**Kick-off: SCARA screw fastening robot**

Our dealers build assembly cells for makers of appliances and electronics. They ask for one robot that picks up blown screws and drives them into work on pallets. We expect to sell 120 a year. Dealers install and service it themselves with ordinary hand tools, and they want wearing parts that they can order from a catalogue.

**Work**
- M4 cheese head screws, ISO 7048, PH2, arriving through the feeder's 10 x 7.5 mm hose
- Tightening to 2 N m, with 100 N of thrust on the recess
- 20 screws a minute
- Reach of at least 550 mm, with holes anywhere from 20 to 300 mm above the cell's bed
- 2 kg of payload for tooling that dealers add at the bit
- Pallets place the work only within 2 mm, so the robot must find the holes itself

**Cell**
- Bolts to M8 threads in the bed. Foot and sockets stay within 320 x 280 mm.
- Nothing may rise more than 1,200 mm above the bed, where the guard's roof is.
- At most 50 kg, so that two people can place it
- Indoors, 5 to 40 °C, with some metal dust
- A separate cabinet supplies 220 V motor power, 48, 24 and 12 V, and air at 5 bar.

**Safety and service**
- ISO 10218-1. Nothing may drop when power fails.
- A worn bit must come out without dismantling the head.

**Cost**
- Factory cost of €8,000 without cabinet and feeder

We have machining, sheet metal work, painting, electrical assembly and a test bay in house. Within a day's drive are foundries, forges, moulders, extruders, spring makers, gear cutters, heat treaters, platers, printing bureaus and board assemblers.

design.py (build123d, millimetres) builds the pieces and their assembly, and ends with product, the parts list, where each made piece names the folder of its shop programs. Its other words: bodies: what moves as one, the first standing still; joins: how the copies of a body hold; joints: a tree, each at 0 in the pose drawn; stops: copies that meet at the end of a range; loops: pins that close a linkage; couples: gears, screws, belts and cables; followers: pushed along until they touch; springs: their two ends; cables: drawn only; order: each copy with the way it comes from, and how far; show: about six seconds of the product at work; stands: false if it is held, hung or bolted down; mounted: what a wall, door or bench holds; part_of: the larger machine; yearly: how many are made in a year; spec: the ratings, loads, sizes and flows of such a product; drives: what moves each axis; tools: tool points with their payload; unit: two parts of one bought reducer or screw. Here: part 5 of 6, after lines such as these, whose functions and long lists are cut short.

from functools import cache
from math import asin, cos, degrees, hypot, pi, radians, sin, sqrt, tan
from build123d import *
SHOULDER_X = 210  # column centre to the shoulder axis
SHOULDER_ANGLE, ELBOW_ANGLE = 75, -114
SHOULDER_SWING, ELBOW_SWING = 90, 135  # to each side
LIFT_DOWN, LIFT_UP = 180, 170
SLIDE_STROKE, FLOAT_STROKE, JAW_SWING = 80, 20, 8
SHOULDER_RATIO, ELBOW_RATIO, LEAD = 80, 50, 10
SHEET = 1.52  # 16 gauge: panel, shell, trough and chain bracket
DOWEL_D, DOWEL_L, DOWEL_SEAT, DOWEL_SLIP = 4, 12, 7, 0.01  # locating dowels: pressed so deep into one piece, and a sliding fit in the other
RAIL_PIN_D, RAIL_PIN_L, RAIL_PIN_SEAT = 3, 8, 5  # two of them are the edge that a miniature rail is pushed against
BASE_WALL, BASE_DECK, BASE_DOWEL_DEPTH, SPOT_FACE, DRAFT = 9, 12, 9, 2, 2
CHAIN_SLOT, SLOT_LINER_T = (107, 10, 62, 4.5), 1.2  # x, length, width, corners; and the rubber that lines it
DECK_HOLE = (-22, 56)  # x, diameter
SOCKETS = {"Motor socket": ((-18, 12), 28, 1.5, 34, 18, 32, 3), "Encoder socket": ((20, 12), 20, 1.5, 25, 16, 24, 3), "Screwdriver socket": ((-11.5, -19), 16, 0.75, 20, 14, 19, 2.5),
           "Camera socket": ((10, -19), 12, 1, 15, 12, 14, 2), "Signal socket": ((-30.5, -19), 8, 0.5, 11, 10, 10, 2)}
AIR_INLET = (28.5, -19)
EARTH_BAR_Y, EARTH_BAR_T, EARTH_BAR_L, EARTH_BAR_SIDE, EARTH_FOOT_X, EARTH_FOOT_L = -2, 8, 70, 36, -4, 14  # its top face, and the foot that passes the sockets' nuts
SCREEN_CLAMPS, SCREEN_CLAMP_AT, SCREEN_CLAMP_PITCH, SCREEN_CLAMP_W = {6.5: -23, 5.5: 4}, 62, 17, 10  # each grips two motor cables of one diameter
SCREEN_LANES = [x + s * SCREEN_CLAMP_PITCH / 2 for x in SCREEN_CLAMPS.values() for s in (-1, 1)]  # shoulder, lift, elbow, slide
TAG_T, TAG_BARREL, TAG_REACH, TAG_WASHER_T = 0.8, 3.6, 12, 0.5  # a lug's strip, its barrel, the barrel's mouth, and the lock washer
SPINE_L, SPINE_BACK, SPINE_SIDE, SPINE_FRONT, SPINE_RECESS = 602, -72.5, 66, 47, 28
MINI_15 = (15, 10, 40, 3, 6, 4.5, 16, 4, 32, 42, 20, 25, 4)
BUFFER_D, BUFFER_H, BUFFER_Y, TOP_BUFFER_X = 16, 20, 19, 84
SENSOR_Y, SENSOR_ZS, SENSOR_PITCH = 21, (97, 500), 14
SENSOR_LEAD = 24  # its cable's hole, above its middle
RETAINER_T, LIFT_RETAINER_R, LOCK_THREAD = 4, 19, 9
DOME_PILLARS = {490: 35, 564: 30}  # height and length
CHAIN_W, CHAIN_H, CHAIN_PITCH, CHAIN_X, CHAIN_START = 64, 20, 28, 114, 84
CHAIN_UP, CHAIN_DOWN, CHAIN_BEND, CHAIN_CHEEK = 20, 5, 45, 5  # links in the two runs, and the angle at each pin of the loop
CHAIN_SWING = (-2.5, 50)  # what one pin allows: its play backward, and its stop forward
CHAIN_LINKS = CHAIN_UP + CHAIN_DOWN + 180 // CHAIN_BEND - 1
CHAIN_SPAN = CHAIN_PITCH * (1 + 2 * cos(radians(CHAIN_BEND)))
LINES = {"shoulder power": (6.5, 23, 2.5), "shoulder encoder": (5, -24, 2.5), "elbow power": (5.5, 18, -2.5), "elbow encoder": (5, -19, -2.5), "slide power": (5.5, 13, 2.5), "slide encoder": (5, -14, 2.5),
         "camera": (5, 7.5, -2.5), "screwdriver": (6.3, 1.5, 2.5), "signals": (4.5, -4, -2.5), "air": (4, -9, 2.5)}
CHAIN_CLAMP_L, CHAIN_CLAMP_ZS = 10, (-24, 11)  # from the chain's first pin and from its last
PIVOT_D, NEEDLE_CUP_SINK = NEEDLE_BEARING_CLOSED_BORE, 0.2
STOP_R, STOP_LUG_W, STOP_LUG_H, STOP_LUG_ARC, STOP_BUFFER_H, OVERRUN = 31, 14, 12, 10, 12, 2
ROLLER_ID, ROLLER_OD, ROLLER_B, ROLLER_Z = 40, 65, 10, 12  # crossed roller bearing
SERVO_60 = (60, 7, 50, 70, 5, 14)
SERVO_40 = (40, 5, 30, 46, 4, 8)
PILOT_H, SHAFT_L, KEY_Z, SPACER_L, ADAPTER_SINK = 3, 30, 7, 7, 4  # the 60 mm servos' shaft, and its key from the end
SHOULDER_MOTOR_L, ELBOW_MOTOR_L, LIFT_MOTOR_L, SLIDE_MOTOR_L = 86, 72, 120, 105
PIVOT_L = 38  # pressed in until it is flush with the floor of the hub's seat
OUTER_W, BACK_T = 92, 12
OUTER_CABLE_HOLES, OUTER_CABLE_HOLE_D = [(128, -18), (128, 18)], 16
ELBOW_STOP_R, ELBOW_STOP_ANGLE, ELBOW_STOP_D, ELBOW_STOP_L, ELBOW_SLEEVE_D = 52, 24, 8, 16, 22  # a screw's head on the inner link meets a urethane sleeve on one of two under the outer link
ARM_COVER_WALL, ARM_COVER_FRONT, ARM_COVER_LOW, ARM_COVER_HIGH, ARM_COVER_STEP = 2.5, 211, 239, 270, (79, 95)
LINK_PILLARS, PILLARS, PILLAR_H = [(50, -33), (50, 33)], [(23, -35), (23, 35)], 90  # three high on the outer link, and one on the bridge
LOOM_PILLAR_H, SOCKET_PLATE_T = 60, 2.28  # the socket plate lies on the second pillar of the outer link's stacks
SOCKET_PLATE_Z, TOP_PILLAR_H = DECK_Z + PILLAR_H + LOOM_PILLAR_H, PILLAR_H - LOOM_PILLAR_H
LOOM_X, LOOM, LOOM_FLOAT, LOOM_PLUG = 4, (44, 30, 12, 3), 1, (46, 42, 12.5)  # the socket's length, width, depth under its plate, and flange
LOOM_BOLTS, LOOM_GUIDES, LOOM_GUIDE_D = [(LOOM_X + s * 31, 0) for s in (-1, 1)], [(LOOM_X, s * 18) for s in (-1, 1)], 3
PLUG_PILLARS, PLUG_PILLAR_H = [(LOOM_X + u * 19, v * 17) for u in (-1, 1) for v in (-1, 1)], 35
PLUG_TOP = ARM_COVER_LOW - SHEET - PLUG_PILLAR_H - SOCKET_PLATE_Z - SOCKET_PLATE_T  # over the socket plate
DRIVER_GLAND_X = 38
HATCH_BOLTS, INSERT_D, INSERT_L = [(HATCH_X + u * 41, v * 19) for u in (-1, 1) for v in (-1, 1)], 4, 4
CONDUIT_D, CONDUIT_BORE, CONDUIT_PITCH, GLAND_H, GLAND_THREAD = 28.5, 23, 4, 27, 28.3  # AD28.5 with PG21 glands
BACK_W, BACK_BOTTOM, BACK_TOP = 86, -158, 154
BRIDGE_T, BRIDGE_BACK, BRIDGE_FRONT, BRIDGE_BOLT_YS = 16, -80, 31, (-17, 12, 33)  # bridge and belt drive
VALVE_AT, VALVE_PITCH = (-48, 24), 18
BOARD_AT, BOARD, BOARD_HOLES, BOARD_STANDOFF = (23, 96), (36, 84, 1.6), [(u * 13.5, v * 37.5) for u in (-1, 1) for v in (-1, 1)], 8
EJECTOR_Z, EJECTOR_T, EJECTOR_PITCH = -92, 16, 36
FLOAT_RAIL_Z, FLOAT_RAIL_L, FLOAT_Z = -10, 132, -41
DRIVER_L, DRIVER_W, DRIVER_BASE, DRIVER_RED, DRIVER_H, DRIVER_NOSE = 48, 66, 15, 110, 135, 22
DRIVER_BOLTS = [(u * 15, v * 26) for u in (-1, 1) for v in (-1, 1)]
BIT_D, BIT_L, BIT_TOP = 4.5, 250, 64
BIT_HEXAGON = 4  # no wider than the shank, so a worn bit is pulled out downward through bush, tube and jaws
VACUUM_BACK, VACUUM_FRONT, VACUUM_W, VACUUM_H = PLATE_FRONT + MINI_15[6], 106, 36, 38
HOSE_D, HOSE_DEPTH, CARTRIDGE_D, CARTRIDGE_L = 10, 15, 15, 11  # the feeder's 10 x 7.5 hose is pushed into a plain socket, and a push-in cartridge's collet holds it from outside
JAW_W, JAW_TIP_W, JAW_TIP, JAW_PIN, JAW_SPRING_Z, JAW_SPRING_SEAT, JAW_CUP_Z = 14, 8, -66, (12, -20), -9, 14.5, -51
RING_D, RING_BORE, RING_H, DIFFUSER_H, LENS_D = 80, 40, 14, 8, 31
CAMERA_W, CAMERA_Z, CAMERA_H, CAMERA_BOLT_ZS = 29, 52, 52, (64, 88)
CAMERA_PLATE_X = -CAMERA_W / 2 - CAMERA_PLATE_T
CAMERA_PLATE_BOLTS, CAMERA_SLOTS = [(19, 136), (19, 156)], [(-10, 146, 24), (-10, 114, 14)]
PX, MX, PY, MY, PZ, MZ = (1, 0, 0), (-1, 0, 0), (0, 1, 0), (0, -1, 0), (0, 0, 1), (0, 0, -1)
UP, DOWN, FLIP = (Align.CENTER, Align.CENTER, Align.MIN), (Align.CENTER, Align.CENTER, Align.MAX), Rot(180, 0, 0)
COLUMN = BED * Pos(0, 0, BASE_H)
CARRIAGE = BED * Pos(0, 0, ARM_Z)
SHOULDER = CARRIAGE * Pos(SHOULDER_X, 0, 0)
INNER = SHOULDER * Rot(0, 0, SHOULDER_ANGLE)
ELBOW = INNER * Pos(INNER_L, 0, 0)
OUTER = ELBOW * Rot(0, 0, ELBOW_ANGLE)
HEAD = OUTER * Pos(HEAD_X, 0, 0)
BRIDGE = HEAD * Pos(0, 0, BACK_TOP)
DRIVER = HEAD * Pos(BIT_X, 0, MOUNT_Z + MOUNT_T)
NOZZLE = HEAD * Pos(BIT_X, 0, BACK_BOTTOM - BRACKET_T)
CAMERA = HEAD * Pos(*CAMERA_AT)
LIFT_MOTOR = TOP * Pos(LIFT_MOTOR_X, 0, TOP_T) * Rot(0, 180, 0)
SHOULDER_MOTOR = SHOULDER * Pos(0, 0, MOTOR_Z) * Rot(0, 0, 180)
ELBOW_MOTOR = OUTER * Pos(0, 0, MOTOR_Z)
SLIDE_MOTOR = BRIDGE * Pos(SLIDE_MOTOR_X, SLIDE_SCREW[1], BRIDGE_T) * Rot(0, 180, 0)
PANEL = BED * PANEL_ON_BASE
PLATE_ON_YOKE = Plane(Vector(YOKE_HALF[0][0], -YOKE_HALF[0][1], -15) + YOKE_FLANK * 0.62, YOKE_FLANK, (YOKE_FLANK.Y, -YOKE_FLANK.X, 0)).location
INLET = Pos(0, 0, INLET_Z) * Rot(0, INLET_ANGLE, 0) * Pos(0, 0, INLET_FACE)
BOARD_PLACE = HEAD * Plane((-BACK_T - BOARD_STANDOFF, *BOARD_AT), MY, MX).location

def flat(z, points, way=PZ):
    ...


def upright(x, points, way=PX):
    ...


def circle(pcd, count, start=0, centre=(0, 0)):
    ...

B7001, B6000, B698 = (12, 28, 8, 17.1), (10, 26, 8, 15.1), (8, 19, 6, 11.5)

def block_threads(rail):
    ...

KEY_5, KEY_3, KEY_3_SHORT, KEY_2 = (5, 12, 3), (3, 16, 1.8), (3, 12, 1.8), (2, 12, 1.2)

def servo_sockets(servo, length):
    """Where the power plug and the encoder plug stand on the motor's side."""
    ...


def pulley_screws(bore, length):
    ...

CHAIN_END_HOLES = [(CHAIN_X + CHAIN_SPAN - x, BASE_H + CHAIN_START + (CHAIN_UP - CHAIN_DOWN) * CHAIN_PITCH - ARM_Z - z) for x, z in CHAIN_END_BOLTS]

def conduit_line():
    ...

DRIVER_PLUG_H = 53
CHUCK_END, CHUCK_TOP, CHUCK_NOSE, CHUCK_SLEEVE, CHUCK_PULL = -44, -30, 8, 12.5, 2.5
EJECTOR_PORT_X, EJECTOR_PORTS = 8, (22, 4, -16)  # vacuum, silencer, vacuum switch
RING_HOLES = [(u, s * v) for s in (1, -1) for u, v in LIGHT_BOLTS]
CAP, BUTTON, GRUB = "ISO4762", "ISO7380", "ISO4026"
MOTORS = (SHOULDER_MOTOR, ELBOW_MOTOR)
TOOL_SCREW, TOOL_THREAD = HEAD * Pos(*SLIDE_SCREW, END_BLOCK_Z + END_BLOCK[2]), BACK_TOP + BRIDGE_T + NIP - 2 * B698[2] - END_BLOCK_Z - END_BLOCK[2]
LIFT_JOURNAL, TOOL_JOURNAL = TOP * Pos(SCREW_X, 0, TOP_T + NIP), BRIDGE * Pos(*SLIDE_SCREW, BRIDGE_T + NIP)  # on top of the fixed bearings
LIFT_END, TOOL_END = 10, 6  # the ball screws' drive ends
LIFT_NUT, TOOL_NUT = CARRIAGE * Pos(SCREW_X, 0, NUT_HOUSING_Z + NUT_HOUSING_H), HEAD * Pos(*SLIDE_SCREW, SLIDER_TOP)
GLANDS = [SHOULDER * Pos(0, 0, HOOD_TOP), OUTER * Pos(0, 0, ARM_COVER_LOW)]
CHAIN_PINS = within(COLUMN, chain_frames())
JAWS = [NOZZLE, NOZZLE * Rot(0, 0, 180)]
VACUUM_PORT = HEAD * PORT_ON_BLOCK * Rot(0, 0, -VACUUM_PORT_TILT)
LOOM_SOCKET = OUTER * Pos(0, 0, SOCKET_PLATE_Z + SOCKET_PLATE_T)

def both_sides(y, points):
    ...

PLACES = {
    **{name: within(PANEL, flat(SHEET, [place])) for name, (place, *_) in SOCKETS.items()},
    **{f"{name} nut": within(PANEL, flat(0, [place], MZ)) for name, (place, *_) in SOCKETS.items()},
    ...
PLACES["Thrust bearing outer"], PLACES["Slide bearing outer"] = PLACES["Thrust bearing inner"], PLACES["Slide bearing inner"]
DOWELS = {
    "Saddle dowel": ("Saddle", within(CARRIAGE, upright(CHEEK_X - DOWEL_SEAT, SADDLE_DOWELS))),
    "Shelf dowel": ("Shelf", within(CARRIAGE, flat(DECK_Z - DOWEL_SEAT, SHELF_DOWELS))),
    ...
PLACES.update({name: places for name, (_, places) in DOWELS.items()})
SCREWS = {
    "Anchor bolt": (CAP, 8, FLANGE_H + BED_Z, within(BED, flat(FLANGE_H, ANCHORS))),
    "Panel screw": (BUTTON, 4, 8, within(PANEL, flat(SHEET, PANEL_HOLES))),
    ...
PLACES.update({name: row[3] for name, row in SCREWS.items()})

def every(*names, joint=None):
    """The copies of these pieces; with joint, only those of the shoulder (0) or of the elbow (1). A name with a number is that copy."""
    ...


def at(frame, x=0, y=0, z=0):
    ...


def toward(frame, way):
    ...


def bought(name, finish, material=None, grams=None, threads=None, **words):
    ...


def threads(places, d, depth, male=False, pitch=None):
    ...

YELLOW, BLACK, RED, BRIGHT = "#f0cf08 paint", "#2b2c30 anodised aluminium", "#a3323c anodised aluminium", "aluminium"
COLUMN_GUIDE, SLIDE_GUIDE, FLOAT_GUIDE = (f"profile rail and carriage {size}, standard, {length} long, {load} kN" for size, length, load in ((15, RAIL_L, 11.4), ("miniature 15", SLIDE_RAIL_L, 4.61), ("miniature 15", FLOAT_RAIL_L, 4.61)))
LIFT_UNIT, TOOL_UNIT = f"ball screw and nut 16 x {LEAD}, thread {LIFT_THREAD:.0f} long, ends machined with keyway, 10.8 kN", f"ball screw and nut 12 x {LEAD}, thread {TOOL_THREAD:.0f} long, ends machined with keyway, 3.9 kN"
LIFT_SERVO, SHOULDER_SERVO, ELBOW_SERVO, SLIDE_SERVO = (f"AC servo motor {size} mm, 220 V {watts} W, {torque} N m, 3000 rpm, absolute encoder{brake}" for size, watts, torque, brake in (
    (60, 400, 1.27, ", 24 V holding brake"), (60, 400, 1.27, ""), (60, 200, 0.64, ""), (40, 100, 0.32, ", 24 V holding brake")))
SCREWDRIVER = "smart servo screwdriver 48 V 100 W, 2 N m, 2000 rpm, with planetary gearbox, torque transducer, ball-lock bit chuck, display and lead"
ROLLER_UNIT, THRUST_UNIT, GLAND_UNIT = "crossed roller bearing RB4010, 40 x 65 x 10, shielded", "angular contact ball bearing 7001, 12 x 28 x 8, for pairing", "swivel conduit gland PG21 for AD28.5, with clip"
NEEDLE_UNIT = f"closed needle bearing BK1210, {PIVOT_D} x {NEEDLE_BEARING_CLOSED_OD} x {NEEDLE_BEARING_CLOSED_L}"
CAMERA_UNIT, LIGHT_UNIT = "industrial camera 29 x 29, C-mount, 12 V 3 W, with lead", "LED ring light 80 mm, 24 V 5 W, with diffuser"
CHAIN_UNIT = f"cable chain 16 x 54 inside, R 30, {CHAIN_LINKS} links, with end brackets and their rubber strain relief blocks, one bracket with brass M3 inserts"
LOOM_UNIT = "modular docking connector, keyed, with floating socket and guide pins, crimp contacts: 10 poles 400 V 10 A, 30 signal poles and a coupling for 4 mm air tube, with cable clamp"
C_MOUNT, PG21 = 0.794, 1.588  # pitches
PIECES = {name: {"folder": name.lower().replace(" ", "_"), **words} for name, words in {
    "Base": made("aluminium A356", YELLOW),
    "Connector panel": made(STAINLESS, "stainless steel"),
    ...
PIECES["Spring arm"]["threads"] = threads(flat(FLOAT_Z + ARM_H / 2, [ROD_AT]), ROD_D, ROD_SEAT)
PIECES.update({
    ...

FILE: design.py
    "Lift lock nut": bought("self-locking slotted bearing nut M12 x 1", "blackened steel", "steel", 12, threads([Pos(0, 0, 8)], B7001[0], 8, pitch=1)),
    "Lift motor": bought(LIFT_SERVO, "black paint", "steel", 1530),
    "Lift motor shaft": bought(LIFT_SERVO, "steel", "steel", 170),
    "Lift motor pulley": bought("timing pulley HTD 5M, 20 teeth, 15 mm belt, bore 14 with keyway", BRIGHT, "aluminium", 36, threads(pulley_screws(SERVO_60[5], 5.5), 4, 5.5)),
    "Lift screw pulley": bought("timing pulley HTD 5M, 20 teeth, 15 mm belt, no flanges, bore 10 with keyway", BRIGHT, "aluminium", 38, threads(pulley_screws(LIFT_END, 7.5), 4, 7.5)),
    "Lift belt": bought("timing belt round-tooth 5 mm, 15 wide, endless, 250 long, 50 teeth", "black rubber", "rubber", 15, flexible=True),
    "Chain foot": bought(CHAIN_UNIT, "#2a2b2d plastic", "PA6"),
    "Chain link": bought(CHAIN_UNIT, "#2a2b2d plastic", "PA6"),
    "Chain end": bought(CHAIN_UNIT, "#2a2b2d plastic", "PA6", threads=threads(both_sides(CHAIN_W / 2, CHAIN_END_HOLES), 3, CHAIN_CHEEK)),
    "Chain clamp": bought(CHAIN_UNIT, "black rubber", "rubber"),
    **{name: bought(f"brass pillar M4 x {length}, stud 8, hexagon 7", "brass", "brass", round(0.35 * length), threads([Pos()], 4, 8, True) + threads([Pos(0, 0, length)], 4, 10))
       for name, length in zip(("Shell standoff", "Cover pillar", "Plate pillar", "Top pillar", "Lower dome pillar", "Upper dome pillar"), (40, PILLAR_H, LOOM_PILLAR_H, TOP_PILLAR_H, *DOME_PILLARS.values()))},
    "Cover insert": bought(f"INSERT M3x{INSERT_L}", "brass"),
    "Loom socket": bought(LOOM_UNIT, "grey plastic", "PC", 45, threads(flat(LOOM[3], LOOM_BOLTS), 3, LOOM[3])),
    "Loom plug": bought(LOOM_UNIT, "grey plastic", "PC", 45, threads(flat(PLUG_TOP, PLUG_PILLARS), 3, 8)),
    "Plug pillar": bought(f"brass pillar M3 x {PLUG_PILLAR_H}, stud 6, hexagon 5.5", "brass", "brass", 7.5, threads([Pos()], 3, 6, True) + threads([Pos(0, 0, PLUG_PILLAR_H)], 3, 10)),
    "Yoke bearing inner": bought(NEEDLE_UNIT, "steel", "steel", 2.3),
    "Yoke bearing outer": bought(NEEDLE_UNIT, "steel", "steel", 2.9),
    "Pivot pin": bought(f"hardened and ground shaft {PIVOT_D} h5 x {PIVOT_L}, 60 HRC", "steel", "bearing steel 100Cr6", 34),
    "Stop buffer": bought(f"urethane buffer {BUFFER_D} x {STOP_BUFFER_H} with M5 stud", "black rubber", "rubber", 5, threads([Pos()], 5, 8, True)),
    "Stop sleeve": bought(f"urethane sleeve {ELBOW_SLEEVE_D} x 12.6 x {ELBOW_STOP_D}, 90 Shore A", "black rubber", "rubber", 2.5),
    **{name: bought(f"ISO2338 {RAIL_PIN_D}x{RAIL_PIN_L}" if "rail" in name else f"ISO2338 {DOWEL_D}x{DOWEL_L}", "steel") for name in ("Hub dowel", *DOWELS)},
    "Inner shim": bought("shim ring 40 x 50 x 0.2, steel, DIN 988", "steel", "steel", 1.1),
    "Outer shim": bought("shim ring 52 x 65 x 0.2, steel, DIN 988", "steel", "steel", 1.9),
    "Lip seal": bought("rotary shaft seal 45 x 55 x 4, nbr", "black rubber", "rubber NBR", 4),
    "Roller bearing inner": bought(ROLLER_UNIT, "steel", "steel", 67),
    "Roller bearing outer": bought(ROLLER_UNIT, "steel", "steel", 93),
    "O-ring": bought("ORING 61.8x2", "black rubber"),
    **{name: bought(f"key {side} x {side} x {length}, square ends", "steel", "steel C45", grams)
       for name, (side, length, _), grams in (("Key", KEY_5, 2.4), ("Lift motor key", KEY_5, 2.4), ("Lift screw key", KEY_3, 1.1), ("Slide motor key", KEY_3_SHORT, 0.8), ("Slide screw key", KEY_2, 0.4))},
    "Shaft end washer": bought("shaft end washer 20 x 5.5 x 2", "blackened steel", "steel", 4.5),
    "Shoulder motor": bought(SHOULDER_SERVO, "black paint", "steel", 1090),
    "Shoulder motor shaft": bought(SHOULDER_SERVO, "steel", "steel", 110, threads([Pos(0, 0, -SHAFT_L) * FLIP], 5, 12)),
    "Elbow motor": bought(ELBOW_SERVO, "black paint", "steel", 730),
    "Elbow motor shaft": bought(ELBOW_SERVO, "steel", "steel", 90, threads([Pos(0, 0, -SHAFT_L) * FLIP], 5, 12)),
    **{f"{joint} {part}": bought(f"strain wave reducer, cup component set 20, {ratio} to 1, {torque} N m, Oldham hub with bore 14, M5 output", "steel", "steel", grams)
       for joint, ratio, torque in (("Shoulder", SHOULDER_RATIO, 34), ("Elbow", ELBOW_RATIO, 25)) for part, grams in (("circular spline", 130), ("flexspline", 56), ("wave generator", 84))},
    "Grommet": bought("rubber grommet 6 x 12, tight on a 6.3 mm cable", "black rubber", "rubber", 1),
    "Camera grommet": bought("slit rubber grommet for a 16 mm hole in an 8 mm wall, 5 mm cable", "black rubber", "rubber", 3),
    "Gland body": bought(GLAND_UNIT, "#303134 plastic", "PA6", 7, threads([Pos()], GLAND_THREAD, 10, True, PG21)),
    "Gland swivel": bought(GLAND_UNIT, "#303134 plastic", "PA6", 8),
    "Gland nut": bought("lock nut PG21", "#303134 plastic", "PA6", 3, threads([Pos(0, 0, 5.5)], GLAND_THREAD, 5.5, pitch=PG21)),
    "Conduit": bought("corrugated conduit AD28.5, 680 long", "#38393c plastic", "PA6", 60),
    "Slide rail": bought(SLIDE_GUIDE, "steel", "steel", 297),
    "Slide block": bought(SLIDE_GUIDE, "steel", "steel", 59, threads(block_threads(MINI_15), MINI_15[3], MINI_15[12])),
    "Float rail": bought(FLOAT_GUIDE, "steel", "steel", 140),
    "Float block": bought(FLOAT_GUIDE, "steel", "steel", 59, threads(block_threads(MINI_15), MINI_15[3], MINI_15[12])),
    "Slide ball screw": bought(TOOL_UNIT, "steel", "steel", 250, threads([Pos(0, 0, TOOL_THREAD + 2 * B698[2] + LOCK_THREAD)], B698[0], LOCK_THREAD, True, 1)),
    "Slide ball nut": bought(TOOL_UNIT, "steel", "steel", 130),
    "Slide bearing inner": bought("BEARING 698", "steel"),
    "Slide bearing outer": bought("BEARING 698", "steel"),
    "Slide circlip": bought("shaft circlip DIN 471 8 x 0.8, groove 7.6 x 0.9", "blackened steel", "spring steel", 0.2, flexible=True),
    "Slide lock nut": bought("self-locking slotted bearing nut M8 x 1", "blackened steel", "steel", 5, threads([Pos(0, 0, 7)], B698[0], 7, pitch=1)),
    "Slide motor": bought(SLIDE_SERVO, "black paint", "steel", 620),
    "Slide motor shaft": bought(SLIDE_SERVO, "steel", "steel", 45),
    "Slide motor pulley": bought("timing pulley HTD 3M, 20 teeth, 9 mm belt, bore 8 with keyway", BRIGHT, "aluminium", 10, threads(pulley_screws(SERVO_40[5], 4), 4, 4)),
    "Slide screw pulley": bought("timing pulley HTD 3M, 20 teeth, 9 mm belt, no flanges, hub 16, bore 6 with keyway", BRIGHT, "aluminium", 11, threads(pulley_screws(TOOL_END, 5), 4, 5)),
    "Slide belt": bought("timing belt round-tooth 3 mm, 9 wide, endless, 180 long, 60 teeth", "black rubber", "rubber", 4, flexible=True),
    "Vacuum valve": bought("solenoid valve 3/2, normally open, 24 V 2.5 W, with 4 mm push-in fittings", "grey plastic", "aluminium", 60),
    "Board standoff": bought("brass pillar M3 x 8, stud 6, hexagon 5.5", "brass", "brass", 1.6, threads([Pos()], 3, 6, True) + threads([Pos(0, 0, BOARD_STANDOFF)], 3, 6)),
    "Ejector": bought("vacuum ejector 0.7 mm nozzle, with silencer and 24 V vacuum switch", "#77797c plastic", "PBT", 70),
    "Screwdriver base": bought(SCREWDRIVER, BLACK, "aluminium", 130, threads(flat(0, DRIVER_BOLTS, MZ), 4, 10)),
    "Screwdriver body": bought(SCREWDRIVER, RED, "aluminium", 560),
    "Screwdriver cap": bought(SCREWDRIVER, BLACK, "aluminium", 110),
    "Screwdriver display": bought(SCREWDRIVER, "#cfe3f2 plastic", "glass", 10),
    "Screwdriver plug": bought(SCREWDRIVER, "nickel", "brass", 40),
    "Plug boot": bought(SCREWDRIVER, "black rubber", "rubber", 4),
    "Screwdriver spindle": bought(SCREWDRIVER, "steel", "steel", 74),
    "Chuck sleeve": bought(SCREWDRIVER, "steel", "steel", 5.3),
    "Chuck spring": bought(SCREWDRIVER, "steel", "steel", 0.4, flexible=True),
    "Chuck ball": bought(SCREWDRIVER, "steel", "steel", 0.06),
    "Bit": bought(f"screwdriver bit PH2, {BIT_HEXAGON} mm hexagon with locking groove, shank {BIT_D}, {BIT_L} long", "steel", "steel", 31),
    "Driver plate washer": bought("ISO7089 M6", "zinc steel"),
    "Hose cartridge": bought(f"push-in cartridge for {HOSE_D} mm tube, {CARTRIDGE_D} x {CARTRIDGE_L}, barbed, with collet, O-ring and release ring", "nickel", "brass", 6),
    "Vacuum elbow": bought("push-in elbow M5, 6 mm tube", "white plastic", "PBT", 5, threads([Pos()], 5, 4, True)),
    "Rod nut": bought("ISO7040 M5", "stainless steel"),
    "Jaw pin": bought("ISO2338 3x22", "steel"),
    "Camera": bought(CAMERA_UNIT, "#25262b paint", "aluminium", 80, threads(upright(-CAMERA_W / 2, [(0, z) for z in CAMERA_BOLT_ZS], MX), 3, 6) + threads([Pos(0, 0, CAMERA_Z) * FLIP], 25.4, 6, pitch=C_MOUNT)),
    "Camera plug": bought(CAMERA_UNIT, "grey plastic", "PVC", 8),
    "Lens": bought("C-mount lens 25 mm", "black paint", "aluminium", 70, threads([Pos(0, 0, CAMERA_Z + 4)], 25.4, 4, True, C_MOUNT)),
    "Ring light": bought(LIGHT_UNIT, "#55566a anodised aluminium", "aluminium", 110, threads(flat(0, RING_HOLES), 3, 7)),
    "Diffuser": bought(LIGHT_UNIT, "white plastic", "acrylic", 20),
    **{name: bought(f"{standard} M{d}x{length}", "stainless steel" if standard == BUTTON else "zinc steel") for name, (standard, d, length, _) in SCREWS.items()},
})
PIECES["Anchor bolt"]["hosted"] = True


def joint_case(k, name):
    return every("Bearing cap", "Lip seal", "Roller bearing outer", "Outer shim", "Gear housing", "O-ring", "Motor adapter", "Bearing cap screw", "Adapter screw", "Joint motor screw", "Gland body", "Gland nut", joint=k) + every(f"{name} circular spline", f"{name} motor")


def joint_rotor(k, name):
    return every(f"{name} motor shaft", f"{name} wave generator") + every("Generator spacer", "Key", "Shaft end washer", "Shaft end screw", joint=k)


CHAIN_FREE = range(CHAIN_UP - 4, CHAIN_LINKS - 1)  # the links that the loop rolls through in the lift's stroke


def chain_body(k):
    return f"chain {k + 1}" if k in CHAIN_FREE else "frame" if k < CHAIN_UP else "carriage"


def chain_bend(k):
    return CHAIN_BEND * (0 <= k - CHAIN_UP < 180 // CHAIN_BEND)


def lowered(links):
    """The carriage, down by as much as rolls the chain's loop on by so many links."""
    return {"lift": -2 * CHAIN_PITCH * links, **{chain_body(k): chain_bend(k + links) - chain_bend(k) for k in CHAIN_FREE if k not in (CHAIN_UP, CHAIN_UP + 4)}}


def lifting(start, end):
    step = 1 if end > start else -1
    return [{"move": lowered(links), "seconds": 0.15, "steady": True} for links in range(start + step, end + step, step)]


SCREWDRIVER_CASE = ("Screwdriver base", "Screwdriver body", "Screwdriver cap", "Screwdriver display", "Screwdriver plug", "Plug boot")
CHUCK = ("Screwdriver spindle", "Chuck sleeve", "Chuck spring", "Chuck ball")
BODIES = {
    "frame": every("Base"),
    "lift rotor": every("Lift motor shaft", "Lift motor key", "Lift motor pulley") + every("Lift pulley screw", joint=0),
    "lift screw": every("Lift ball screw", "Foot bearing inner", "Lift circlip", "Thrust bearing inner", "Lift lock nut", "Lift screw key", "Lift screw pulley") + every("Lift pulley screw", joint=1),
    "carriage": every("Saddle", "Column block", "Lift ball nut", "Lift nut screw", "Nut housing", "Nut housing screw", "Saddle screw", "Gusset", "Gusset screw", "Shelf", "Shelf screw", "Yoke", "Yoke screw",
                      "Yoke bearing outer", "Yoke bearing inner", "Nameplate", "Nameplate screw", "Chain bracket", "Chain bracket screw", "Chain end", f"Chain link-{CHAIN_LINKS}", "Chain end screw", "Shoulder cover",
                      "Shoulder cover screw", "Chain clamp-2", "Saddle dowel", "Shelf dowel") + joint_case(0, "Shoulder"),
    **{chain_body(k): [f"Chain link-{k + 1}"] for k in CHAIN_FREE},
    "shoulder rotor": joint_rotor(0, "Shoulder"),
    "inner arm": every("Inner link", "Output hub", "Hub dowel", "Seal ring", "Inner shim", "Roller bearing inner", "Cup washer", "Cup screw", "Hub screw", "Shoulder flexspline", "Elbow flexspline", "Pivot pin", "Stop buffer", "Elbow stop screw-1"),
    "conduit": every("Conduit", "Gland swivel"),
    "outer arm": every("Outer link", "Elbow stop screw-2", "Elbow stop screw-3", "Arm cover", "Arm cover screw", "Cover pillar", "Grommet", "Camera grommet", "Back plate", "Back plate screw", "Slide rail", "Slide rail screw", "End block",
                       "End block screw", "Slide stop screw-1", "Bridge", "Bridge screw", "Buffer-5", "Slide bearing outer", "Slide bearing retainer", "Slide retainer screw", "Slide motor plate", "Slide plate screw",
                       "Slide motor", "Slide motor screw", "Slide belt", "Vacuum valve", "Valve screw", "Board standoff", "IO board", "Board screw", "Ejector", "Ejector screw", "Nozzle bracket", "Nozzle bracket screw",
                       "Nozzle body", "Nozzle screw", "Feed inlet", "Hose cartridge", "Jaw pin", "Jaw spring", "Camera post", "Camera post screw", "Camera plate", "Camera plate screw", "Camera", "Camera plug", "Camera screw", "Lens",
                       "Inner light arm", "Outer light arm", "Light arm screw", "Ring light", "Diffuser", "Ring light screw", "Stop sleeve", "Link dowel", "Bracket dowel", "Slide rail pin",
                       "Plate pillar", "Top pillar", "Socket plate", "Loom socket", "Loom plug", "Loom socket screw", "Plug pillar", "Plug pillar screw", "Cover insert", "Gland plate", "Gland plate screw") + joint_case(1, "Elbow"),
    "elbow rotor": joint_rotor(1, "Elbow"),
    "slide rotor": every("Slide motor shaft", "Slide motor key", "Slide motor pulley") + every("Slide pulley screw", joint=0),
    "slide screw": every("Slide ball screw", "Slide bearing inner", "Slide circlip", "Slide lock nut", "Slide screw key", "Slide screw pulley") + every("Slide pulley screw", joint=1),
    "slider": every("Slider", "Slide block", "Slider screw", "Slide ball nut", "Slide nut screw", "Driver plate", "Driver plate washer", "Driver plate screw", "Float rail", "Float rail screw", "Slide stop screw-2", "Driver mount", "Mount screw",
                    *SCREWDRIVER_CASE, "Driver screw", "Float spring", "Slider dowel", "Mount dowel", "Float rail pin"),
    "spindle": every(*CHUCK, "Bit"),
    "tube": every("Vacuum block", "Float block", "Vacuum block screw", "Bit bush", "Vacuum tube", "Tube screw", "Block front screw", "Vacuum elbow", "Spring arm", "Spring arm screw", "Guide rod", "Rod nut"),
    "left jaw": ["Jaw-1"],
    "right jaw": ["Jaw-2"],
}


def joint(name, kind, on, moves, point, travel=None, axis=PZ):
    return {"name": name, "type": kind, "on": on, "moves": moves, "at": point, "axis": list(axis), **({"range": travel} if travel else {})}


# The controller holds a keep-out zone round base and column: in the lift's lowest 60 mm, with the shoulder to the right, the elbow folds to 127 degrees only, or the ring light would meet the base.
JOINTS = [
    joint("lift", "slide", "frame", "carriage", at(LIFT_NUT), [-LIFT_DOWN, LIFT_UP]),
    joint("lift screw", "hinge", "frame", "lift screw", at(LIFT_JOURNAL)),
    joint("lift rotor", "hinge", "frame", "lift rotor", at(LIFT_MOTOR)),
    *({**joint(chain_body(k), "hinge", chain_body(k - 1), chain_body(k), at(CHAIN_PINS[k]), [limit - chain_bend(k) for limit in CHAIN_SWING], PY), "limp": True} for k in CHAIN_FREE),
    joint("shoulder", "hinge", "carriage", "inner arm", at(SHOULDER, z=ROLLER_Z), [-SHOULDER_SWING - SHOULDER_ANGLE, SHOULDER_SWING - SHOULDER_ANGLE]),
    joint("shoulder rotor", "hinge", "carriage", "shoulder rotor", at(SHOULDER_MOTOR)),
    joint("elbow", "hinge", "inner arm", "outer arm", at(ELBOW, z=ROLLER_Z), [-ELBOW_SWING - ELBOW_ANGLE, ELBOW_SWING - ELBOW_ANGLE]),
    joint("elbow rotor", "hinge", "outer arm", "elbow rotor", at(ELBOW_MOTOR)),
    joint("conduit swivel", "hinge", "carriage", "conduit", at(GLANDS[0], z=4)),  # the conduit is flexible; its ends stay one link apart, so it swings as one arch
    joint("tool slide", "slide", "outer arm", "slider", at(TOOL_NUT), [-SLIDE_STROKE, 0]),
    joint("slide screw", "hinge", "outer arm", "slide screw", at(TOOL_JOURNAL)),
    joint("slide rotor", "hinge", "outer arm", "slide rotor", at(SLIDE_MOTOR)),
    joint("spindle", "hinge", "slider", "spindle", at(DRIVER)),
    joint("tube float", "slide", "slider", "tube", at(HEAD, VACUUM_BACK, 0, FLOAT_Z), [0, FLOAT_STROKE]),
    *(joint(name, "hinge", "outer arm", name, at(place, 0, *JAW_PIN), [0, JAW_SWING], toward(place, PX)) for name, place in zip(("left jaw", "right jaw"), JAWS)),
]


# ---------------------------------------------------------------- order of assembly
def put(way, travel, *names, joint=None):
    return {"put": every(*names, joint=joint) if names[0][0] != "@" else list(names), "from": list(way), "travel": travel}


def first(*names, joint=None):
    return {"put": every(*names, joint=joint)}


def driven(*names, joint=None):
    """Each screw goes in along its own axis: one step for those that look the same way."""
    steps = {}
    for copy in every(*names, joint=joint):
        name, number = copy.rsplit("-", 1)
        way = tuple(toward(PLACES[name][int(number) - 1], PZ))
        steps.setdefault((name, way), {"put": [], "from": list(way), "travel": SCREWS[name][2] + 15})["put"].append(copy)
    return list(steps.values())


def aside(name, steps, way, travel):
    """A group that is built on the bench, and then put in."""
    return [{"group": name, "steps": steps}, put(way, travel, "@" + name)]


def joint_steps(k, name):
    """A rotary joint, built into the shelf or the outer link. Up to the cap it is built upside down, so each piece lands on the one before."""
    return [
        *aside(f"{name} housing", [first("Gear housing", joint=k), put(MZ, 20, "O-ring", joint=k)], PZ, 40),
        put(MZ, 30, "Outer shim", joint=k),
        *aside(f"{name} hub", [first("Output hub", joint=k), put(MZ, 15, "Hub dowel", joint=k), put(MZ, 40, "Roller bearing inner", "Roller bearing outer", joint=k), put(MZ, 30, "Inner shim", joint=k),
                               put(MZ, 30, "Seal ring", joint=k)], MZ, 60),
        *aside(f"{name} cap", [first("Bearing cap", joint=k), put(PZ, 15, "Lip seal", joint=k)], MZ, 30),
        *driven("Bearing cap screw", joint=k),
        put(PZ, 40, f"{name} flexspline"), put(PZ, 40, "Cup washer", joint=k), *driven("Cup screw", joint=k),
        put(PZ, 20, f"{name} circular spline"), put(PZ, 20, "Motor adapter", joint=k), *driven("Adapter screw", joint=k),
        *aside(f"{name} drive", [first(f"{name} motor", f"{name} motor shaft"), put(MZ, 35, f"Generator spacer-{2 * k + 1}"), put(toward(MOTORS[k], PY), 10, "Key", joint=k),
                                 put(MZ, 30, f"{name} wave generator"), put(MZ, 15, f"Generator spacer-{2 * k + 2}"), put(MZ, 10, "Shaft end washer", joint=k), *driven("Shaft end screw", joint=k)], PZ, 50),
        *driven("Joint motor screw", joint=k)]


OUTWARD, INWARD, UPWARD = (toward(PANEL, way) for way in (PZ, MZ, PY))
FRONT, BACK, LEFT, RIGHT = (toward(HEAD, way) for way in (PX, MX, PY, MY))
ORDER = [
    first("Base"),
    *aside("panel", [first("Connector panel"), put(OUTWARD, 30, *SOCKETS, "Air inlet"), *(put(INWARD, 25, f"{name} nut") for name in (*SOCKETS, "Air inlet")),
                     *aside("earth bar", [first("Earth bar"), put(UPWARD, 15, "Earth lug", "Large screen clamp", "Small screen clamp"), put(UPWARD, 15, "Earth washer"), *driven("Earth screw", "Screen clamp screw")], INWARD, 25),
                     *driven("Earth bar screw")], OUTWARD, EARTH_BAR_L + 20),  # it is wired outside the base, on the slack of its leads
    *driven("Panel screw"), put(PZ, 20, "Slot liner"),
    put(PZ, 20, "Spine dowel", joint=0), put(PZ, 30, "Spine"), *driven("Spine screw"),
    put(PX, 30, "Column rail"), *driven("Column rail screw"), put(PZ, 340, "Column block", joint=0), put(PZ, 280, "Column block", joint=1),
    put(PX, 50, "Limit sensor"), *driven("Sensor screw"),
    put(PX, 40, "Foot block"), *driven("Foot block screw"),
    *aside("lift screw", [first("Lift ball screw", "Lift ball nut"), put(MZ, 300, "Nut housing"), *driven("Lift nut screw"), put(MZ, 20, "Foot bearing inner", "Foot bearing outer"), put(MZ, 10, "Lift circlip")], PZ, 560),
    put(PZ, 15, "Buffer-1", "Buffer-2"), put(PZ, 20, "Spine dowel", joint=1),
    *aside("top plate", [first("Top plate"), put(MZ, 15, "Buffer-3", "Buffer-4")], PZ, 90),
    *driven("Top plate screw"),
    *(put(PZ, 60, "Thrust bearing inner", "Thrust bearing outer", joint=k) for k in (0, 1)),
    put(PZ, 45, "Lift lock nut"), put(PZ, 45, "Lift bearing retainer"), *driven("Lift retainer screw"),
    put(PY, 10, "Lift screw key"), put(PZ, 35, "Lift screw pulley"), *driven("Lift pulley screw", joint=1),
    *aside("lift drive", [first("Lift motor", "Lift motor shaft"), put(PZ, 40, "Lift motor plate"), *driven("Lift motor screw"), put(PY, 10, "Lift motor key"), put(PZ, 30, "Lift motor pulley"), *driven("Lift pulley screw", joint=0),
                          {"put": ["Lift belt-1"], "in_place": "wound"}], PZ, 170),  # the motor is plugged in before it is lowered; its belt hangs on its pulley and drops over the screw's
    *driven("Lift plate screw"),
    *aside("saddle", [first("Saddle"), put(PX, 15, "Saddle dowel")], PX, 40), *driven("Saddle screw", "Nut housing screw"),
    put(PY, 30, "Corner trim-1"), put(MY, 30, "Corner trim-2"), *driven("Trim screw"),
    put(PX, 30, "Front cover"), put(PX, 30, "Chain trough"), *driven("Front cover screw"),
    *aside("shoulder", [first("Shelf"), put(PZ, 15, "Shelf dowel"), put(PZ, 20, "Gusset"), *driven("Shelf screw"), *joint_steps(0, "Shoulder"), put(MX, 40, "Chain bracket"), *driven("Chain bracket screw")], PX, 60),
    *driven("Gusset screw"),
    *aside("inner arm", [first("Inner link"), put(PZ, 45, "Pivot pin"), put(MZ, 25, "Stop buffer"), *driven("Elbow stop screw-1")], MZ, 30),
    *driven("Hub screw", joint=0),
    *aside("yoke", [first("Yoke"), put(PZ, 50, "Yoke bearing inner", "Yoke bearing outer"), put(toward(PLATE_ON_YOKE, PZ), 20, "Nameplate"), *driven("Nameplate screw")], MZ, 60),
    *driven("Yoke screw"),
    *aside("elbow", [first("Outer link"), put(FRONT, 15, "Link dowel"), *joint_steps(1, "Elbow"), *driven("Elbow stop screw-2", "Elbow stop screw-3"), put(MZ, 15, "Stop sleeve"), put(MZ, 20, "Camera grommet")], PZ, 30),
    *driven("Hub screw", joint=1),
    *aside("back plate", [first("Back plate"), put(MZ, 15, "Bracket dowel"), put(FRONT, 15, "Slide rail pin")], FRONT, 30), *driven("Back plate screw"),
    put(FRONT, 20, "Slide rail"), *driven("Slide rail screw", "Slide stop screw-1"), put(PZ, 120, "Slide block-1"), put(PZ, 80, "Slide block-2"),
    put(BACK, 15, "Board standoff"), put(BACK, 15, "IO board"), *driven("Board screw"),
    *aside("slider", [first("Slide ball screw", "Slide ball nut"), put(MZ, 290, "Slider"), put(FRONT, 15, "Slider dowel"), *driven("Slide nut screw"), put(MZ, 20, "Slide bearing inner-1", "Slide bearing outer-1"), put(MZ, 10, "Slide circlip"),
                      put(MZ, 25, "End block")], FRONT, 50),
    *driven("Slider screw", "End block screw"),
    *aside("bridge", [first("Bridge"), put(MZ, 15, "Buffer-5")], PZ, 80),
    *driven("Bridge screw"),
    *(put(PZ, 50, f"Slide bearing inner-{k}", f"Slide bearing outer-{k}") for k in (2, 3)),
    put(PZ, 40, "Slide lock nut"), put(PZ, 40, "Slide bearing retainer"), *driven("Slide retainer screw"),
    put(LEFT, 10, "Slide screw key"), put(PZ, 30, "Slide screw pulley"), *driven("Slide pulley screw", joint=1),
    *aside("slide drive", [first("Slide motor", "Slide motor shaft"), put(PZ, 35, "Slide motor plate"), *driven("Slide motor screw"), put(LEFT, 10, "Slide motor key"), put(PZ, 25, "Slide motor pulley"),
                           *driven("Slide pulley screw", joint=0), {"put": ["Slide belt-1"], "in_place": "wound"}], PZ, 150),
    *driven("Slide plate screw"),
    put(PZ, 20, "Vacuum valve"), *driven("Valve screw"),
    *aside("driver plate", [first("Driver plate"), put(FRONT, 15, "Float rail pin"), *aside("driver mount", [first("Driver mount"), put(BACK, 15, "Mount dowel")], FRONT, 20), *driven("Mount screw"),
                            put(FRONT, 20, "Float rail"), *driven("Float rail screw", "Slide stop screw-2"), put(MZ, 70, "Float block")], FRONT, 30),
    put(FRONT, 15, "Driver plate washer"), *driven("Driver plate screw"),
    *aside("vacuum block", [first("Vacuum block"), put(PZ, 15, "Bit bush"), put(MZ, 25, "Vacuum tube"), *driven("Tube screw", "Block front screw")], FRONT, 40),
    *driven("Vacuum block screw"), put(toward(VACUUM_PORT, PZ), 15, "Vacuum elbow"),
    *aside("spring arm", [first("Spring arm"), put(PZ, 20, "Guide rod"), put(PZ, 170, "Float spring")], MZ, 190),
    *driven("Spring arm screw"), put(PZ, 15, "Rod nut"),
    put(PZ, 60, *SCREWDRIVER_CASE, *CHUCK), *driven("Driver screw"),
    *aside("nozzle", [first("Nozzle body"), *aside("inlet", [first("Feed inlet"), put(toward(NOZZLE * INLET, PZ), 15, "Hose cartridge")], toward(NOZZLE * INLET, PZ), 25),
                      *(step for k, way in enumerate((LEFT, RIGHT)) for step in (put(way, 20, "Jaw spring", joint=k), put(way, 25, "Jaw", joint=k), put(BACK, 30, "Jaw pin", joint=k))),
                      put(PZ, 30, "Nozzle bracket"), *driven("Nozzle screw")], MZ, 60),
    *driven("Nozzle bracket screw"),
    # The bit goes in as it is changed: with the lift raised, and the chuck's sleeve pulled down so that the balls give way.
    {**put(MZ, 310, "Bit"), "aside": {"Chuck sleeve-1": [0, 0, -CHUCK_PULL], **{copy: [0.55 * v for v in toward(place, PZ)] for copy, place in zip(every("Chuck ball"), PLACES["Chuck ball"])}}},
    put(LEFT, 20, "Ejector"), *driven("Ejector screw"),
    put(RIGHT, 40, "Camera post"), *driven("Camera post screw"),
    *aside("camera", [first("Camera plate"), put(FRONT, 20, "Camera", "Camera plug"), *driven("Camera screw"), put(MZ, 15, "Lens"), put(LEFT, 20, "Inner light arm"), put(RIGHT, 20, "Outer light arm"),
                      *driven("Light arm screw"), put(MZ, 20, "Ring light", "Diffuser"), *driven("Ring light screw")], RIGHT, 90),
    *driven("Camera plate screw"),
    put(PZ, 15, "Cover pillar"), put(PZ, 15, "Plate pillar"),
    *aside("socket plate", [first("Socket plate"), put(PZ, 20, "Loom socket"), *driven("Loom socket screw")], PZ, 20), put(PZ, 15, "Top pillar"),
    # The loom's leads are drawn through slot, chain and conduit with bare crimp contacts, which are then clipped into their housings. Under the covers every lead is plugged in before they go on.
    *({"put": [copy], "in_place": "threaded"} for copy in every("Chain foot", "Chain link", "Chain end", "Chain clamp")), *driven("Chain foot screw", "Chain end screw"),  # the chain goes in whole
    *aside("shoulder cover", [first("Shoulder cover"), put(PZ, 20, "Gland body-1", "Gland swivel-1"), put(MZ, 190, "Gland nut-1")], PX, 170),
    *driven("Shoulder cover screw"),
    *aside("arm cover", [first("Arm cover"), put(PZ, 15, "Cover insert")], PZ, 260),
    *driven("Arm cover screw"),
    *aside("gland plate", [first("Gland plate"), put(PZ, 15, "Grommet"), put(PZ, 20, "Gland body-2", "Gland swivel-2"), put(MZ, 20, "Gland nut-2"),
                           *aside("loom plug", [first("Loom plug"), put(PZ, 15, "Plug pillar")], MZ, 20), *driven("Plug pillar screw")], PZ, 70),
    *driven("Gland plate screw"), put(PZ, 30, "Conduit"),
    put(MX, 15, "Shell standoff", "Lower dome pillar", "Upper dome pillar"), put(MX, 190, "Column shell"), *driven("Shell screw"),
    put(PZ, 320, "Dome"), *driven("Dome screw", "Anchor bolt"),
]

# ---------------------------------------------------------------- electrics
# The cabinet stands apart, and its cables end at the connector panel. It holds a breaker or fuse for each rail. Its two-channel stop relay makes a stop of category 1: the drives stop on their ramps,
# and after 0.5 s it cuts all motor rails and lets both brakes fall in. A drive without power brakes its motor through 22 ohm a phase, 2 A at full speed, so the arm never coasts.
#   Ramps, in work and at a stop: shoulder and elbow take 0.35 s from full speed, which asks 60 N m of the shoulder with the arm stretched and loaded.
#       The lift keeps to 3 m/s2: the loaded arm then tilts the shoulder with 88 N m, a third of the crossed roller bearing's static limit of 273.
#       If the mains fail, the lift's brake makes that 165 N m; the yoke's needle bearing, 55 mm lower, is good for another 350.
#   Current limits, locked in the drives, guard the cup sets: shoulder 2.6 A, which is 74 N m at the joint and 94 without the gear's losses, against the set's momentary 127;
#       elbow 3.5 A, which is 56 N m and 70, against 98.
#   220 V three-phase from four servo drives, by the motor socket (M28): lift 2.8 A (8.4 A peak), shoulder 1.2 A (2.6 A), elbow 1.6 A (3.5 A), slide 1.1 A (3.3 A);
#       one screened cable of thin-walled ETFE cores to each motor, with its earth core: 0.5 mm2 for 400 W, 0.3 mm2 for the others.
#       The lift's and the slide's cable also have a pair of 0.3 mm2 for 24 V 0.3 A from their drive's brake output.
#       Of the socket's 17 poles, 12 take the phases and 4 the brakes. The last, which mates first, takes one lead of 1.5 mm2 to the earth bar.
#       There each motor's earth core ends in a lug of its own and its screen in a clamp; the bar earths panel and base.
#   5 V 0.2 A from each drive, by the encoder socket (M20): one shielded cable of four cores to each absolute encoder; the shields end on the socket's shell.
#   48 V 3 A (8 A peak, on paired poles of 5 A) and data from the screwdriver's controller, by the screwdriver socket (M16).
#   12 V 0.3 A and data from the vision computer, by the camera socket (M12).
#   24 V 1 A from the cabinet's supply, by the signal socket (M8): two limit sensors on the lift drive's inputs, and the IO board, whose two switches feed
#       the vacuum valve (0.1 A, drawn while the suction is off) and the ring light (0.2 A), and which passes the vacuum switch's signal back.
#   Air at 5 bar, by the inlet, to the valve and on to the ejector.
# The moving lines are gripped at both ends of the chain and in the loom's plug over the elbow, the screwdriver's lead in its grommet and its plug's boot. Leads and air that go on into the arm part at that plug, and the screwdriver's lead at the screwdriver.
# The plug's ten power poles take the phases, earth cores and screens of the elbow's and the slide's motor; the slide's brake has two of its signal poles.
def via(body, frame, *stations):
    """Points of a cable's way in that frame, each followed by its heading."""
    return [[body, at(frame, *point), toward(frame, Vector(way).normalized())] for point, way in zip(stations[::2], stations[1::2])]


def cable(d, finish, *legs):
    return {"d": d, "finish": finish, "through": [station for leg in legs for station in leg]}


def from_panel(socket, du=0, dv=0):
    """The lower row's leads pass under the earth bar."""
    x, y = socket[0] + du, socket[1] + dv
    return via("frame", PANEL, (x, y, SHEET - 12), MZ) + (via("frame", PANEL, (x, y, -EARTH_BAR_L), MZ) if y < EARTH_BAR_Y else [])


def screen_clamp(k, end):
    """A motor cable at its clamp's end, toward the panel (-1) or away from it (1)."""
    return via("frame", PANEL, (SCREEN_LANES[k], EARTH_BAR_Y + list(SCREEN_CLAMPS)[k // 2] / 2, -SCREEN_CLAMP_AT - end * SCREEN_CLAMP_W / 2), MZ)


def from_motor_socket(k, du, dv):
    return from_panel(POWER, du, dv) + screen_clamp(k, -1) + screen_clamp(k, 1)


def lug_mouth(k, way):
    return via("frame", PLACES["Earth lug"][k], (0, -TAG_REACH, TAG_BARREL / 2), way)


def up_the_spine(y, top):
    return via("frame", COLUMN, (DECK_HOLE[0] - 12, y / 2, -BASE_DECK), PZ, (-52, y, 110), PZ, (-52, y, top), PZ)


def through_chain(name):
    """From the base, in its lane, to the clamp at the chain's end on the carriage."""
    _, y, layer = LINES[name]
    way = via("frame", COLUMN, (70, y, -60), PX, (CHAIN_SLOT[0], y, -22), PZ, (CHAIN_SLOT[0], y, 2), PZ, (CHAIN_X + layer, y, 46), PZ)
    for k in range(CHAIN_FREE[0] - 1, CHAIN_LINKS + 1):
        way += via(chain_body(k), CHAIN_PINS[k], (layer, y, CHAIN_PITCH / 2 if k < CHAIN_LINKS else CHAIN_CLAMP_ZS[1] + CHAIN_CLAMP_L), PZ)
    return way


def through_conduit(name, slot, plugged=True):
    """On through the shoulder cover and the conduit, as one of the ring of seven or in its middle, and into the loom's plug or past it."""
    (_, y, layer), (u, v) = LINES[name], (0, 0) if slot is None else circle(15, 7, 100)[slot]
    line, x = conduit_line(), CHAIN_X + CHAIN_SPAN - layer
    way = through_chain(name) + via("carriage", CARRIAGE, (x - 6, y, 181), MZ, ((x - 6 + SHOULDER_X + u) / 2, (y + v) / 2, 162), (SHOULDER_X + u - x + 6, v - y, 0), (SHOULDER_X + u, v, 181), PZ)
    across = Vector(u, v).rotate(Axis.Z, -SHOULDER_ANGLE)
    for k in range(13):
        place = Plane(line @ (k / 12), PY, line % (k / 12)).location * Pos(across.Y, -across.X)
        way += via("conduit", INNER * place, (0, 0, 0), PZ)
    if not plugged:
        return way + via("conduit", INNER * place, (0, 0, 20), PZ)
    end = (LOOM_SOCKET.inverse() * INNER * place).position
    return way + via("outer arm", LOOM_SOCKET, (end.X, 8 if end.Y > 0 else -8, PLUG_TOP), MZ)


def moving(name, finish, *legs):
    return cable(LINES[name][0], finish, *legs)


def from_loom(x, y):
    return via("outer arm", LOOM_SOCKET, (x, y, -SOCKET_PLATE_T - LOOM[2]), MZ)


def on_motor(body, motor, servo, length, plug, side=0):
    """Into the power (0) or encoder (1) plug, from one side or from the front."""
    x, _, z = servo_sockets(servo, length)[plug]
    return via(body, motor, (x + 6, side * 8, z), (0, -side, 0)) if side else via(body, motor, (x + 10, 0, z), MX)


def in_arm(*stations):
    return via("outer arm", OUTER, *stations)


def on_board(u, v):
    return via("outer arm", BOARD_PLACE, (u, v, BOARD[2] + 7), MZ)


def off_board(u, v):
    return via("outer arm", BOARD_PLACE, (u, v, BOARD[2] + 7), PZ)


POWER, ENCODERS, DRIVER_FEED, CAMERA_FEED, SIGNALS = (place for place, *_ in SOCKETS.values())
SHEATH, HOSE, GREY, BLUE, GREEN = "#242527 rubber", "#dedbd2 plastic", "#8d8f90 plastic", "#2f6fbf plastic", "#7fa52a plastic"
BOARD_PLUGS = {"supply": (0, 27), "valve": (0, 13), "light": (0, -13), "switch": (0, -27)}
CABLES = [
    cable(6.5, SHEATH, from_motor_socket(1, -4, -4), up_the_spine(30, SPINE_L - 84), on_motor("frame", LIFT_MOTOR, SERVO_60, LIFT_MOTOR_L, 0, 1)),
    cable(5, SHEATH, from_panel(ENCODERS, -4, 4), up_the_spine(-30, SPINE_L - 108), on_motor("frame", LIFT_MOTOR, SERVO_60, LIFT_MOTOR_L, 1, -1)),
    *(cable(3, SHEATH, from_panel(SIGNALS, 4 * k - 2, 2), via("frame", COLUMN, (-8, 6 * k, -BASE_DECK), PZ, (10 + 8.3 * k, SENSOR_Y, z - 40), PZ, (10 + 8.3 * k, SENSOR_Y, z + 14), PZ, (SPINE_RECESS - 5, SENSOR_Y, z + SENSOR_LEAD + 1), PX,
                                                                     (SPINE_RECESS + 5, SENSOR_Y, z + 15), MZ)) for k, z in enumerate(SENSOR_ZS)),
    cable(2.5, GREEN, from_panel(POWER, 10), via("frame", PANEL, (9, 4.5, -29), (1, -0.2, -0.4)), lug_mouth(-1, PY)),
    *(cable(1.5, GREEN, lug_mouth(k, MY), screen_clamp(k, -1)) for k in range(len(SCREEN_LANES))),
    moving("shoulder power", SHEATH, from_motor_socket(0, -4, 4), through_chain("shoulder power"), via("carriage", CARRIAGE, (173, 28, 138), MZ), on_motor("carriage", SHOULDER_MOTOR, SERVO_60, SHOULDER_MOTOR_L, 0, -1)),
    moving("shoulder encoder", SHEATH, from_panel(ENCODERS, 4, 4), through_chain("shoulder encoder"), via("carriage", CARRIAGE, (173, -27, 160), MZ), on_motor("carriage", SHOULDER_MOTOR, SERVO_60, SHOULDER_MOTOR_L, 1, 1)),
    moving("elbow power", SHEATH, from_motor_socket(2, 4, -4), through_conduit("elbow power", 0)),
    moving("elbow power", SHEATH, from_loom(12, 6), in_arm((36, 6, 151), PX, (64, 5, 126), MZ), on_motor("outer arm", ELBOW_MOTOR, SERVO_60, ELBOW_MOTOR_L, 0)),
    moving("elbow encoder", SHEATH, from_panel(ENCODERS, 4, -4), through_conduit("elbow encoder", 3)),
    moving("elbow encoder", SHEATH, from_loom(18, -2), in_arm((38, -2, 157), PX, (56, -2, 142), MZ), on_motor("outer arm", ELBOW_MOTOR, SERVO_60, ELBOW_MOTOR_L, 1)),
    moving("slide power", SHEATH, from_motor_socket(3, 4, 4), through_conduit("slide power", 6)),
    moving("slide power", SHEATH, from_loom(6, -8), in_arm((36, -11, 152), PX, (80, -15, 126), MZ), on_motor("outer arm", SLIDE_MOTOR, SERVO_40, SLIDE_MOTOR_L, 0)),
    moving("slide encoder", SHEATH, from_panel(ENCODERS, -4, -4), through_conduit("slide encoder", 2)),
    moving("slide encoder", SHEATH, from_loom(-5, -8), in_arm((28, -18, 148), PX, (72, -19, 112), MZ), on_motor("outer arm", SLIDE_MOTOR, SERVO_40, SLIDE_MOTOR_L, 1)),
    moving("camera", GREY, from_panel(CAMERA_FEED), through_conduit("camera", 1)),
    moving("camera", GREY, from_loom(-14, -8), in_arm((20, -24, 147), PX, (62, -25, 108), MZ, (100, -22, 48), PX, (*OUTER_CABLE_HOLES[0], 20), MZ, (*OUTER_CABLE_HOLES[0], 8), MZ, (150, -62, -14), (1, -1, 0)),
           via("outer arm", CAMERA, (CAMERA_PLATE_X - 4, CAMERA_SLOTS[0][0], 151), PX, (0, 0, CAMERA_Z + CAMERA_H + 14), MZ)),
    moving("screwdriver", SHEATH, from_panel(DRIVER_FEED), through_conduit("screwdriver", None, False),
           in_arm((DRIVER_GLAND_X / 2, 0, 208), PX, (DRIVER_GLAND_X, 0, ARM_COVER_LOW - 12), PZ, (DRIVER_GLAND_X, 0, ARM_COVER_LOW + 4), PZ, (52, 0, 322), (0.5, 0, 1), (165, 0, 366), PX),
           via("slider", DRIVER, (-13, 0, 253), (0.7, 0, -1), (0, 0, DRIVER_H + DRIVER_PLUG_H + 28), MZ)),
    moving("signals", SHEATH, from_panel(SIGNALS, 0, -2), through_conduit("signals", 5)),
    moving("signals", SHEATH, from_loom(-3, 8), in_arm((30, 14, 149), PX, (85, 20, 135), (1, 0, -0.5)), on_board(*BOARD_PLUGS["supply"])),
    moving("air", BLUE, from_panel(AIR_INLET), through_conduit("air", 4)),
    moving("air", BLUE, from_loom(21, 10), in_arm((42, 13, 157), PX), via("outer arm", BRIDGE * Pos(*VALVE_AT, BRIDGE_T), (-28, 0, 10), PX)),
    cable(4, BLUE, via("outer arm", BRIDGE * Pos(*VALVE_AT, BRIDGE_T), (0, 0, 30), PZ, (-24, 8, 52), MX, (-48, 10, 20), MZ), in_arm((84, 34, 90), MZ, (132, 22, 30), MZ, (132, 22, 6), MZ, (126, 48, -60), MZ),
          via("outer arm", HEAD, (-BACK_T - 10, (BACK_W + EJECTOR_T) / 2, EJECTOR_Z + 4), PX)),
    cable(3, SHEATH, off_board(*BOARD_PLUGS["valve"]), in_arm((90, 12, 140), PZ, (90, 12, 190), PZ, (125, 16, 232), PX), via("outer arm", BRIDGE * Pos(*VALVE_AT, BRIDGE_T), (30, 0, 30), MZ)),
    cable(3, SHEATH, off_board(*BOARD_PLUGS["switch"]), in_arm((130, 15, 34), MZ, (130, 15, 4), MZ, (146, 50, -70), MZ), via("outer arm", HEAD, (-12, 72, -116), (1, 0.3, 0), (EJECTOR_PORT_X, BACK_W / 2 + EJECTOR_T + 7, EJECTOR_Z - 22), PZ)),
    cable(4, SHEATH, off_board(*BOARD_PLUGS["light"]), in_arm((124, 17, 40), MZ, (124, 17, 4), MZ, (160, -70, -60), (0.4, -1, -0.7), (183, -118, -117), MZ), via("outer arm", CAMERA, (-28.3, -28.3, -RING_H / 2), (1, 1, 0))),
    cable(6, HOSE, via("outer arm", HEAD, (EJECTOR_PORT_X, BACK_W / 2 + EJECTOR_T + 10, EJECTOR_Z + EJECTOR_PORTS[0]), PY, (92, 122, -76), (1, -0.1, 0)), via("tube", VACUUM_PORT, (20, 0, 12), MX)),
]

product = {
    "name": "SCARA screw fastening robot",
    "yearly": 120,
    "pieces": PIECES,
    "bodies": BODIES,
    "joins": [
        *([f"Spine dowel-{k}", "Spine-1", "press"] for k in range(1, 5)),
        ["Pivot pin-1", "Inner link-1", "press"], ["Yoke bearing outer-1", "Yoke-1", "press"],
        ["Foot bearing inner-1", "Lift ball screw-1", "press"], ["Slide bearing inner-1", "Slide ball screw-1", "press"],
        *([f"Lip seal-{k}", f"Bearing cap-{k}", "press"] for k in (1, 2)),
        *([f"Seal ring-{k}", f"Output hub-{k}", "press"] for k in (1, 2)),
        *([copy, f"{host}-1", "press"] for name, (host, _) in DOWELS.items() for copy in every(name)),
        *([f"Stop sleeve-{k}", f"Elbow stop screw-{k + 1}", "press"] for k in (1, 2)),
        *([copy, "Arm cover-1", "press"] for copy in every("Cover insert")), ["Slot liner-1", "Base-1", "glue"],
        *([f"Hub dowel-{k + 1}", f"Output hub-{k // 2 + 1}", "press"] for k in range(4)),
        *([f"Jaw pin-{k}", "Nozzle body-1", "press"] for k in (1, 2)),
        *(["Conduit-1", f"Gland swivel-{k}", "clamp"] for k in (1, 2)),
        ["Bit bush-1", "Vacuum block-1", "press"], ["Feed inlet-1", "Nozzle body-1", "glue"], ["Hose cartridge-1", "Feed inlet-1", "press"],
        *([f"Chain link-{k}", f"Chain link-{k + 1}", "linked"] for k in range(1, CHAIN_FREE[0])),  # hinged by snapped pins like the rest, but they lie still in the trough
    ],
    "joints": JOINTS,
    "stops": [
        {"joint": "lift", "at": -LIFT_DOWN, "between": ["Nut housing-1", "Buffer-1"]},
        {"joint": "lift", "at": LIFT_UP, "between": ["Saddle-1", "Buffer-3"]},
        {"joint": "tool slide", "at": -SLIDE_STROKE, "between": ["Slider-1", "Slide stop screw-1"]},
        {"joint": "tool slide", "at": 0, "between": ["Slider-1", "Buffer-5"]},
        {"joint": "tube float", "at": 0, "between": ["Rod nut-1", "Slider-1"]},
        {"joint": "tube float", "at": FLOAT_STROKE, "between": ["Float block-1", "Slide stop screw-2"]},
    ],
    "loops": [{"between": ["conduit", "outer arm"], "at": at(GLANDS[1], z=4), "axis": list(PZ)},
              {"between": [chain_body(CHAIN_FREE[-1]), "carriage"], "at": at(CHAIN_PINS[CHAIN_FREE.stop]), "axis": list(PY)}],
    "couples": [
        {"follows": "lift screw", "drive": "lift", "ratio": -360 / LEAD, "between": ["Lift ball screw-1", "Lift ball nut-1"], "unit": True},
        {"follows": "lift rotor", "drive": "lift screw", "between": ["Lift motor pulley-1", "Lift screw pulley-1"], "belt": "Lift belt-1"},
        {"follows": "shoulder rotor", "drive": "shoulder", "ratio": -SHOULDER_RATIO, "between": ["Shoulder wave generator-1", "Shoulder flexspline-1"], "unit": True},
        {"follows": "elbow rotor", "drive": "elbow", "ratio": ELBOW_RATIO, "between": ["Elbow wave generator-1", "Elbow flexspline-1"], "unit": True},
        {"follows": "slide screw", "drive": "tool slide", "ratio": -360 / LEAD, "between": ["Slide ball screw-1", "Slide ball nut-1"], "unit": True},
        {"follows": "slide rotor", "drive": "slide screw", "between": ["Slide motor pulley-1", "Slide screw pulley-1"], "belt": "Slide belt-1"},
    ],
    "followers": [{"joint": name, "between": [f"Jaw-{k + 1}", "Vacuum tube-1"], "toward": -1} for k, name in enumerate(("left jaw", "right jaw"))],
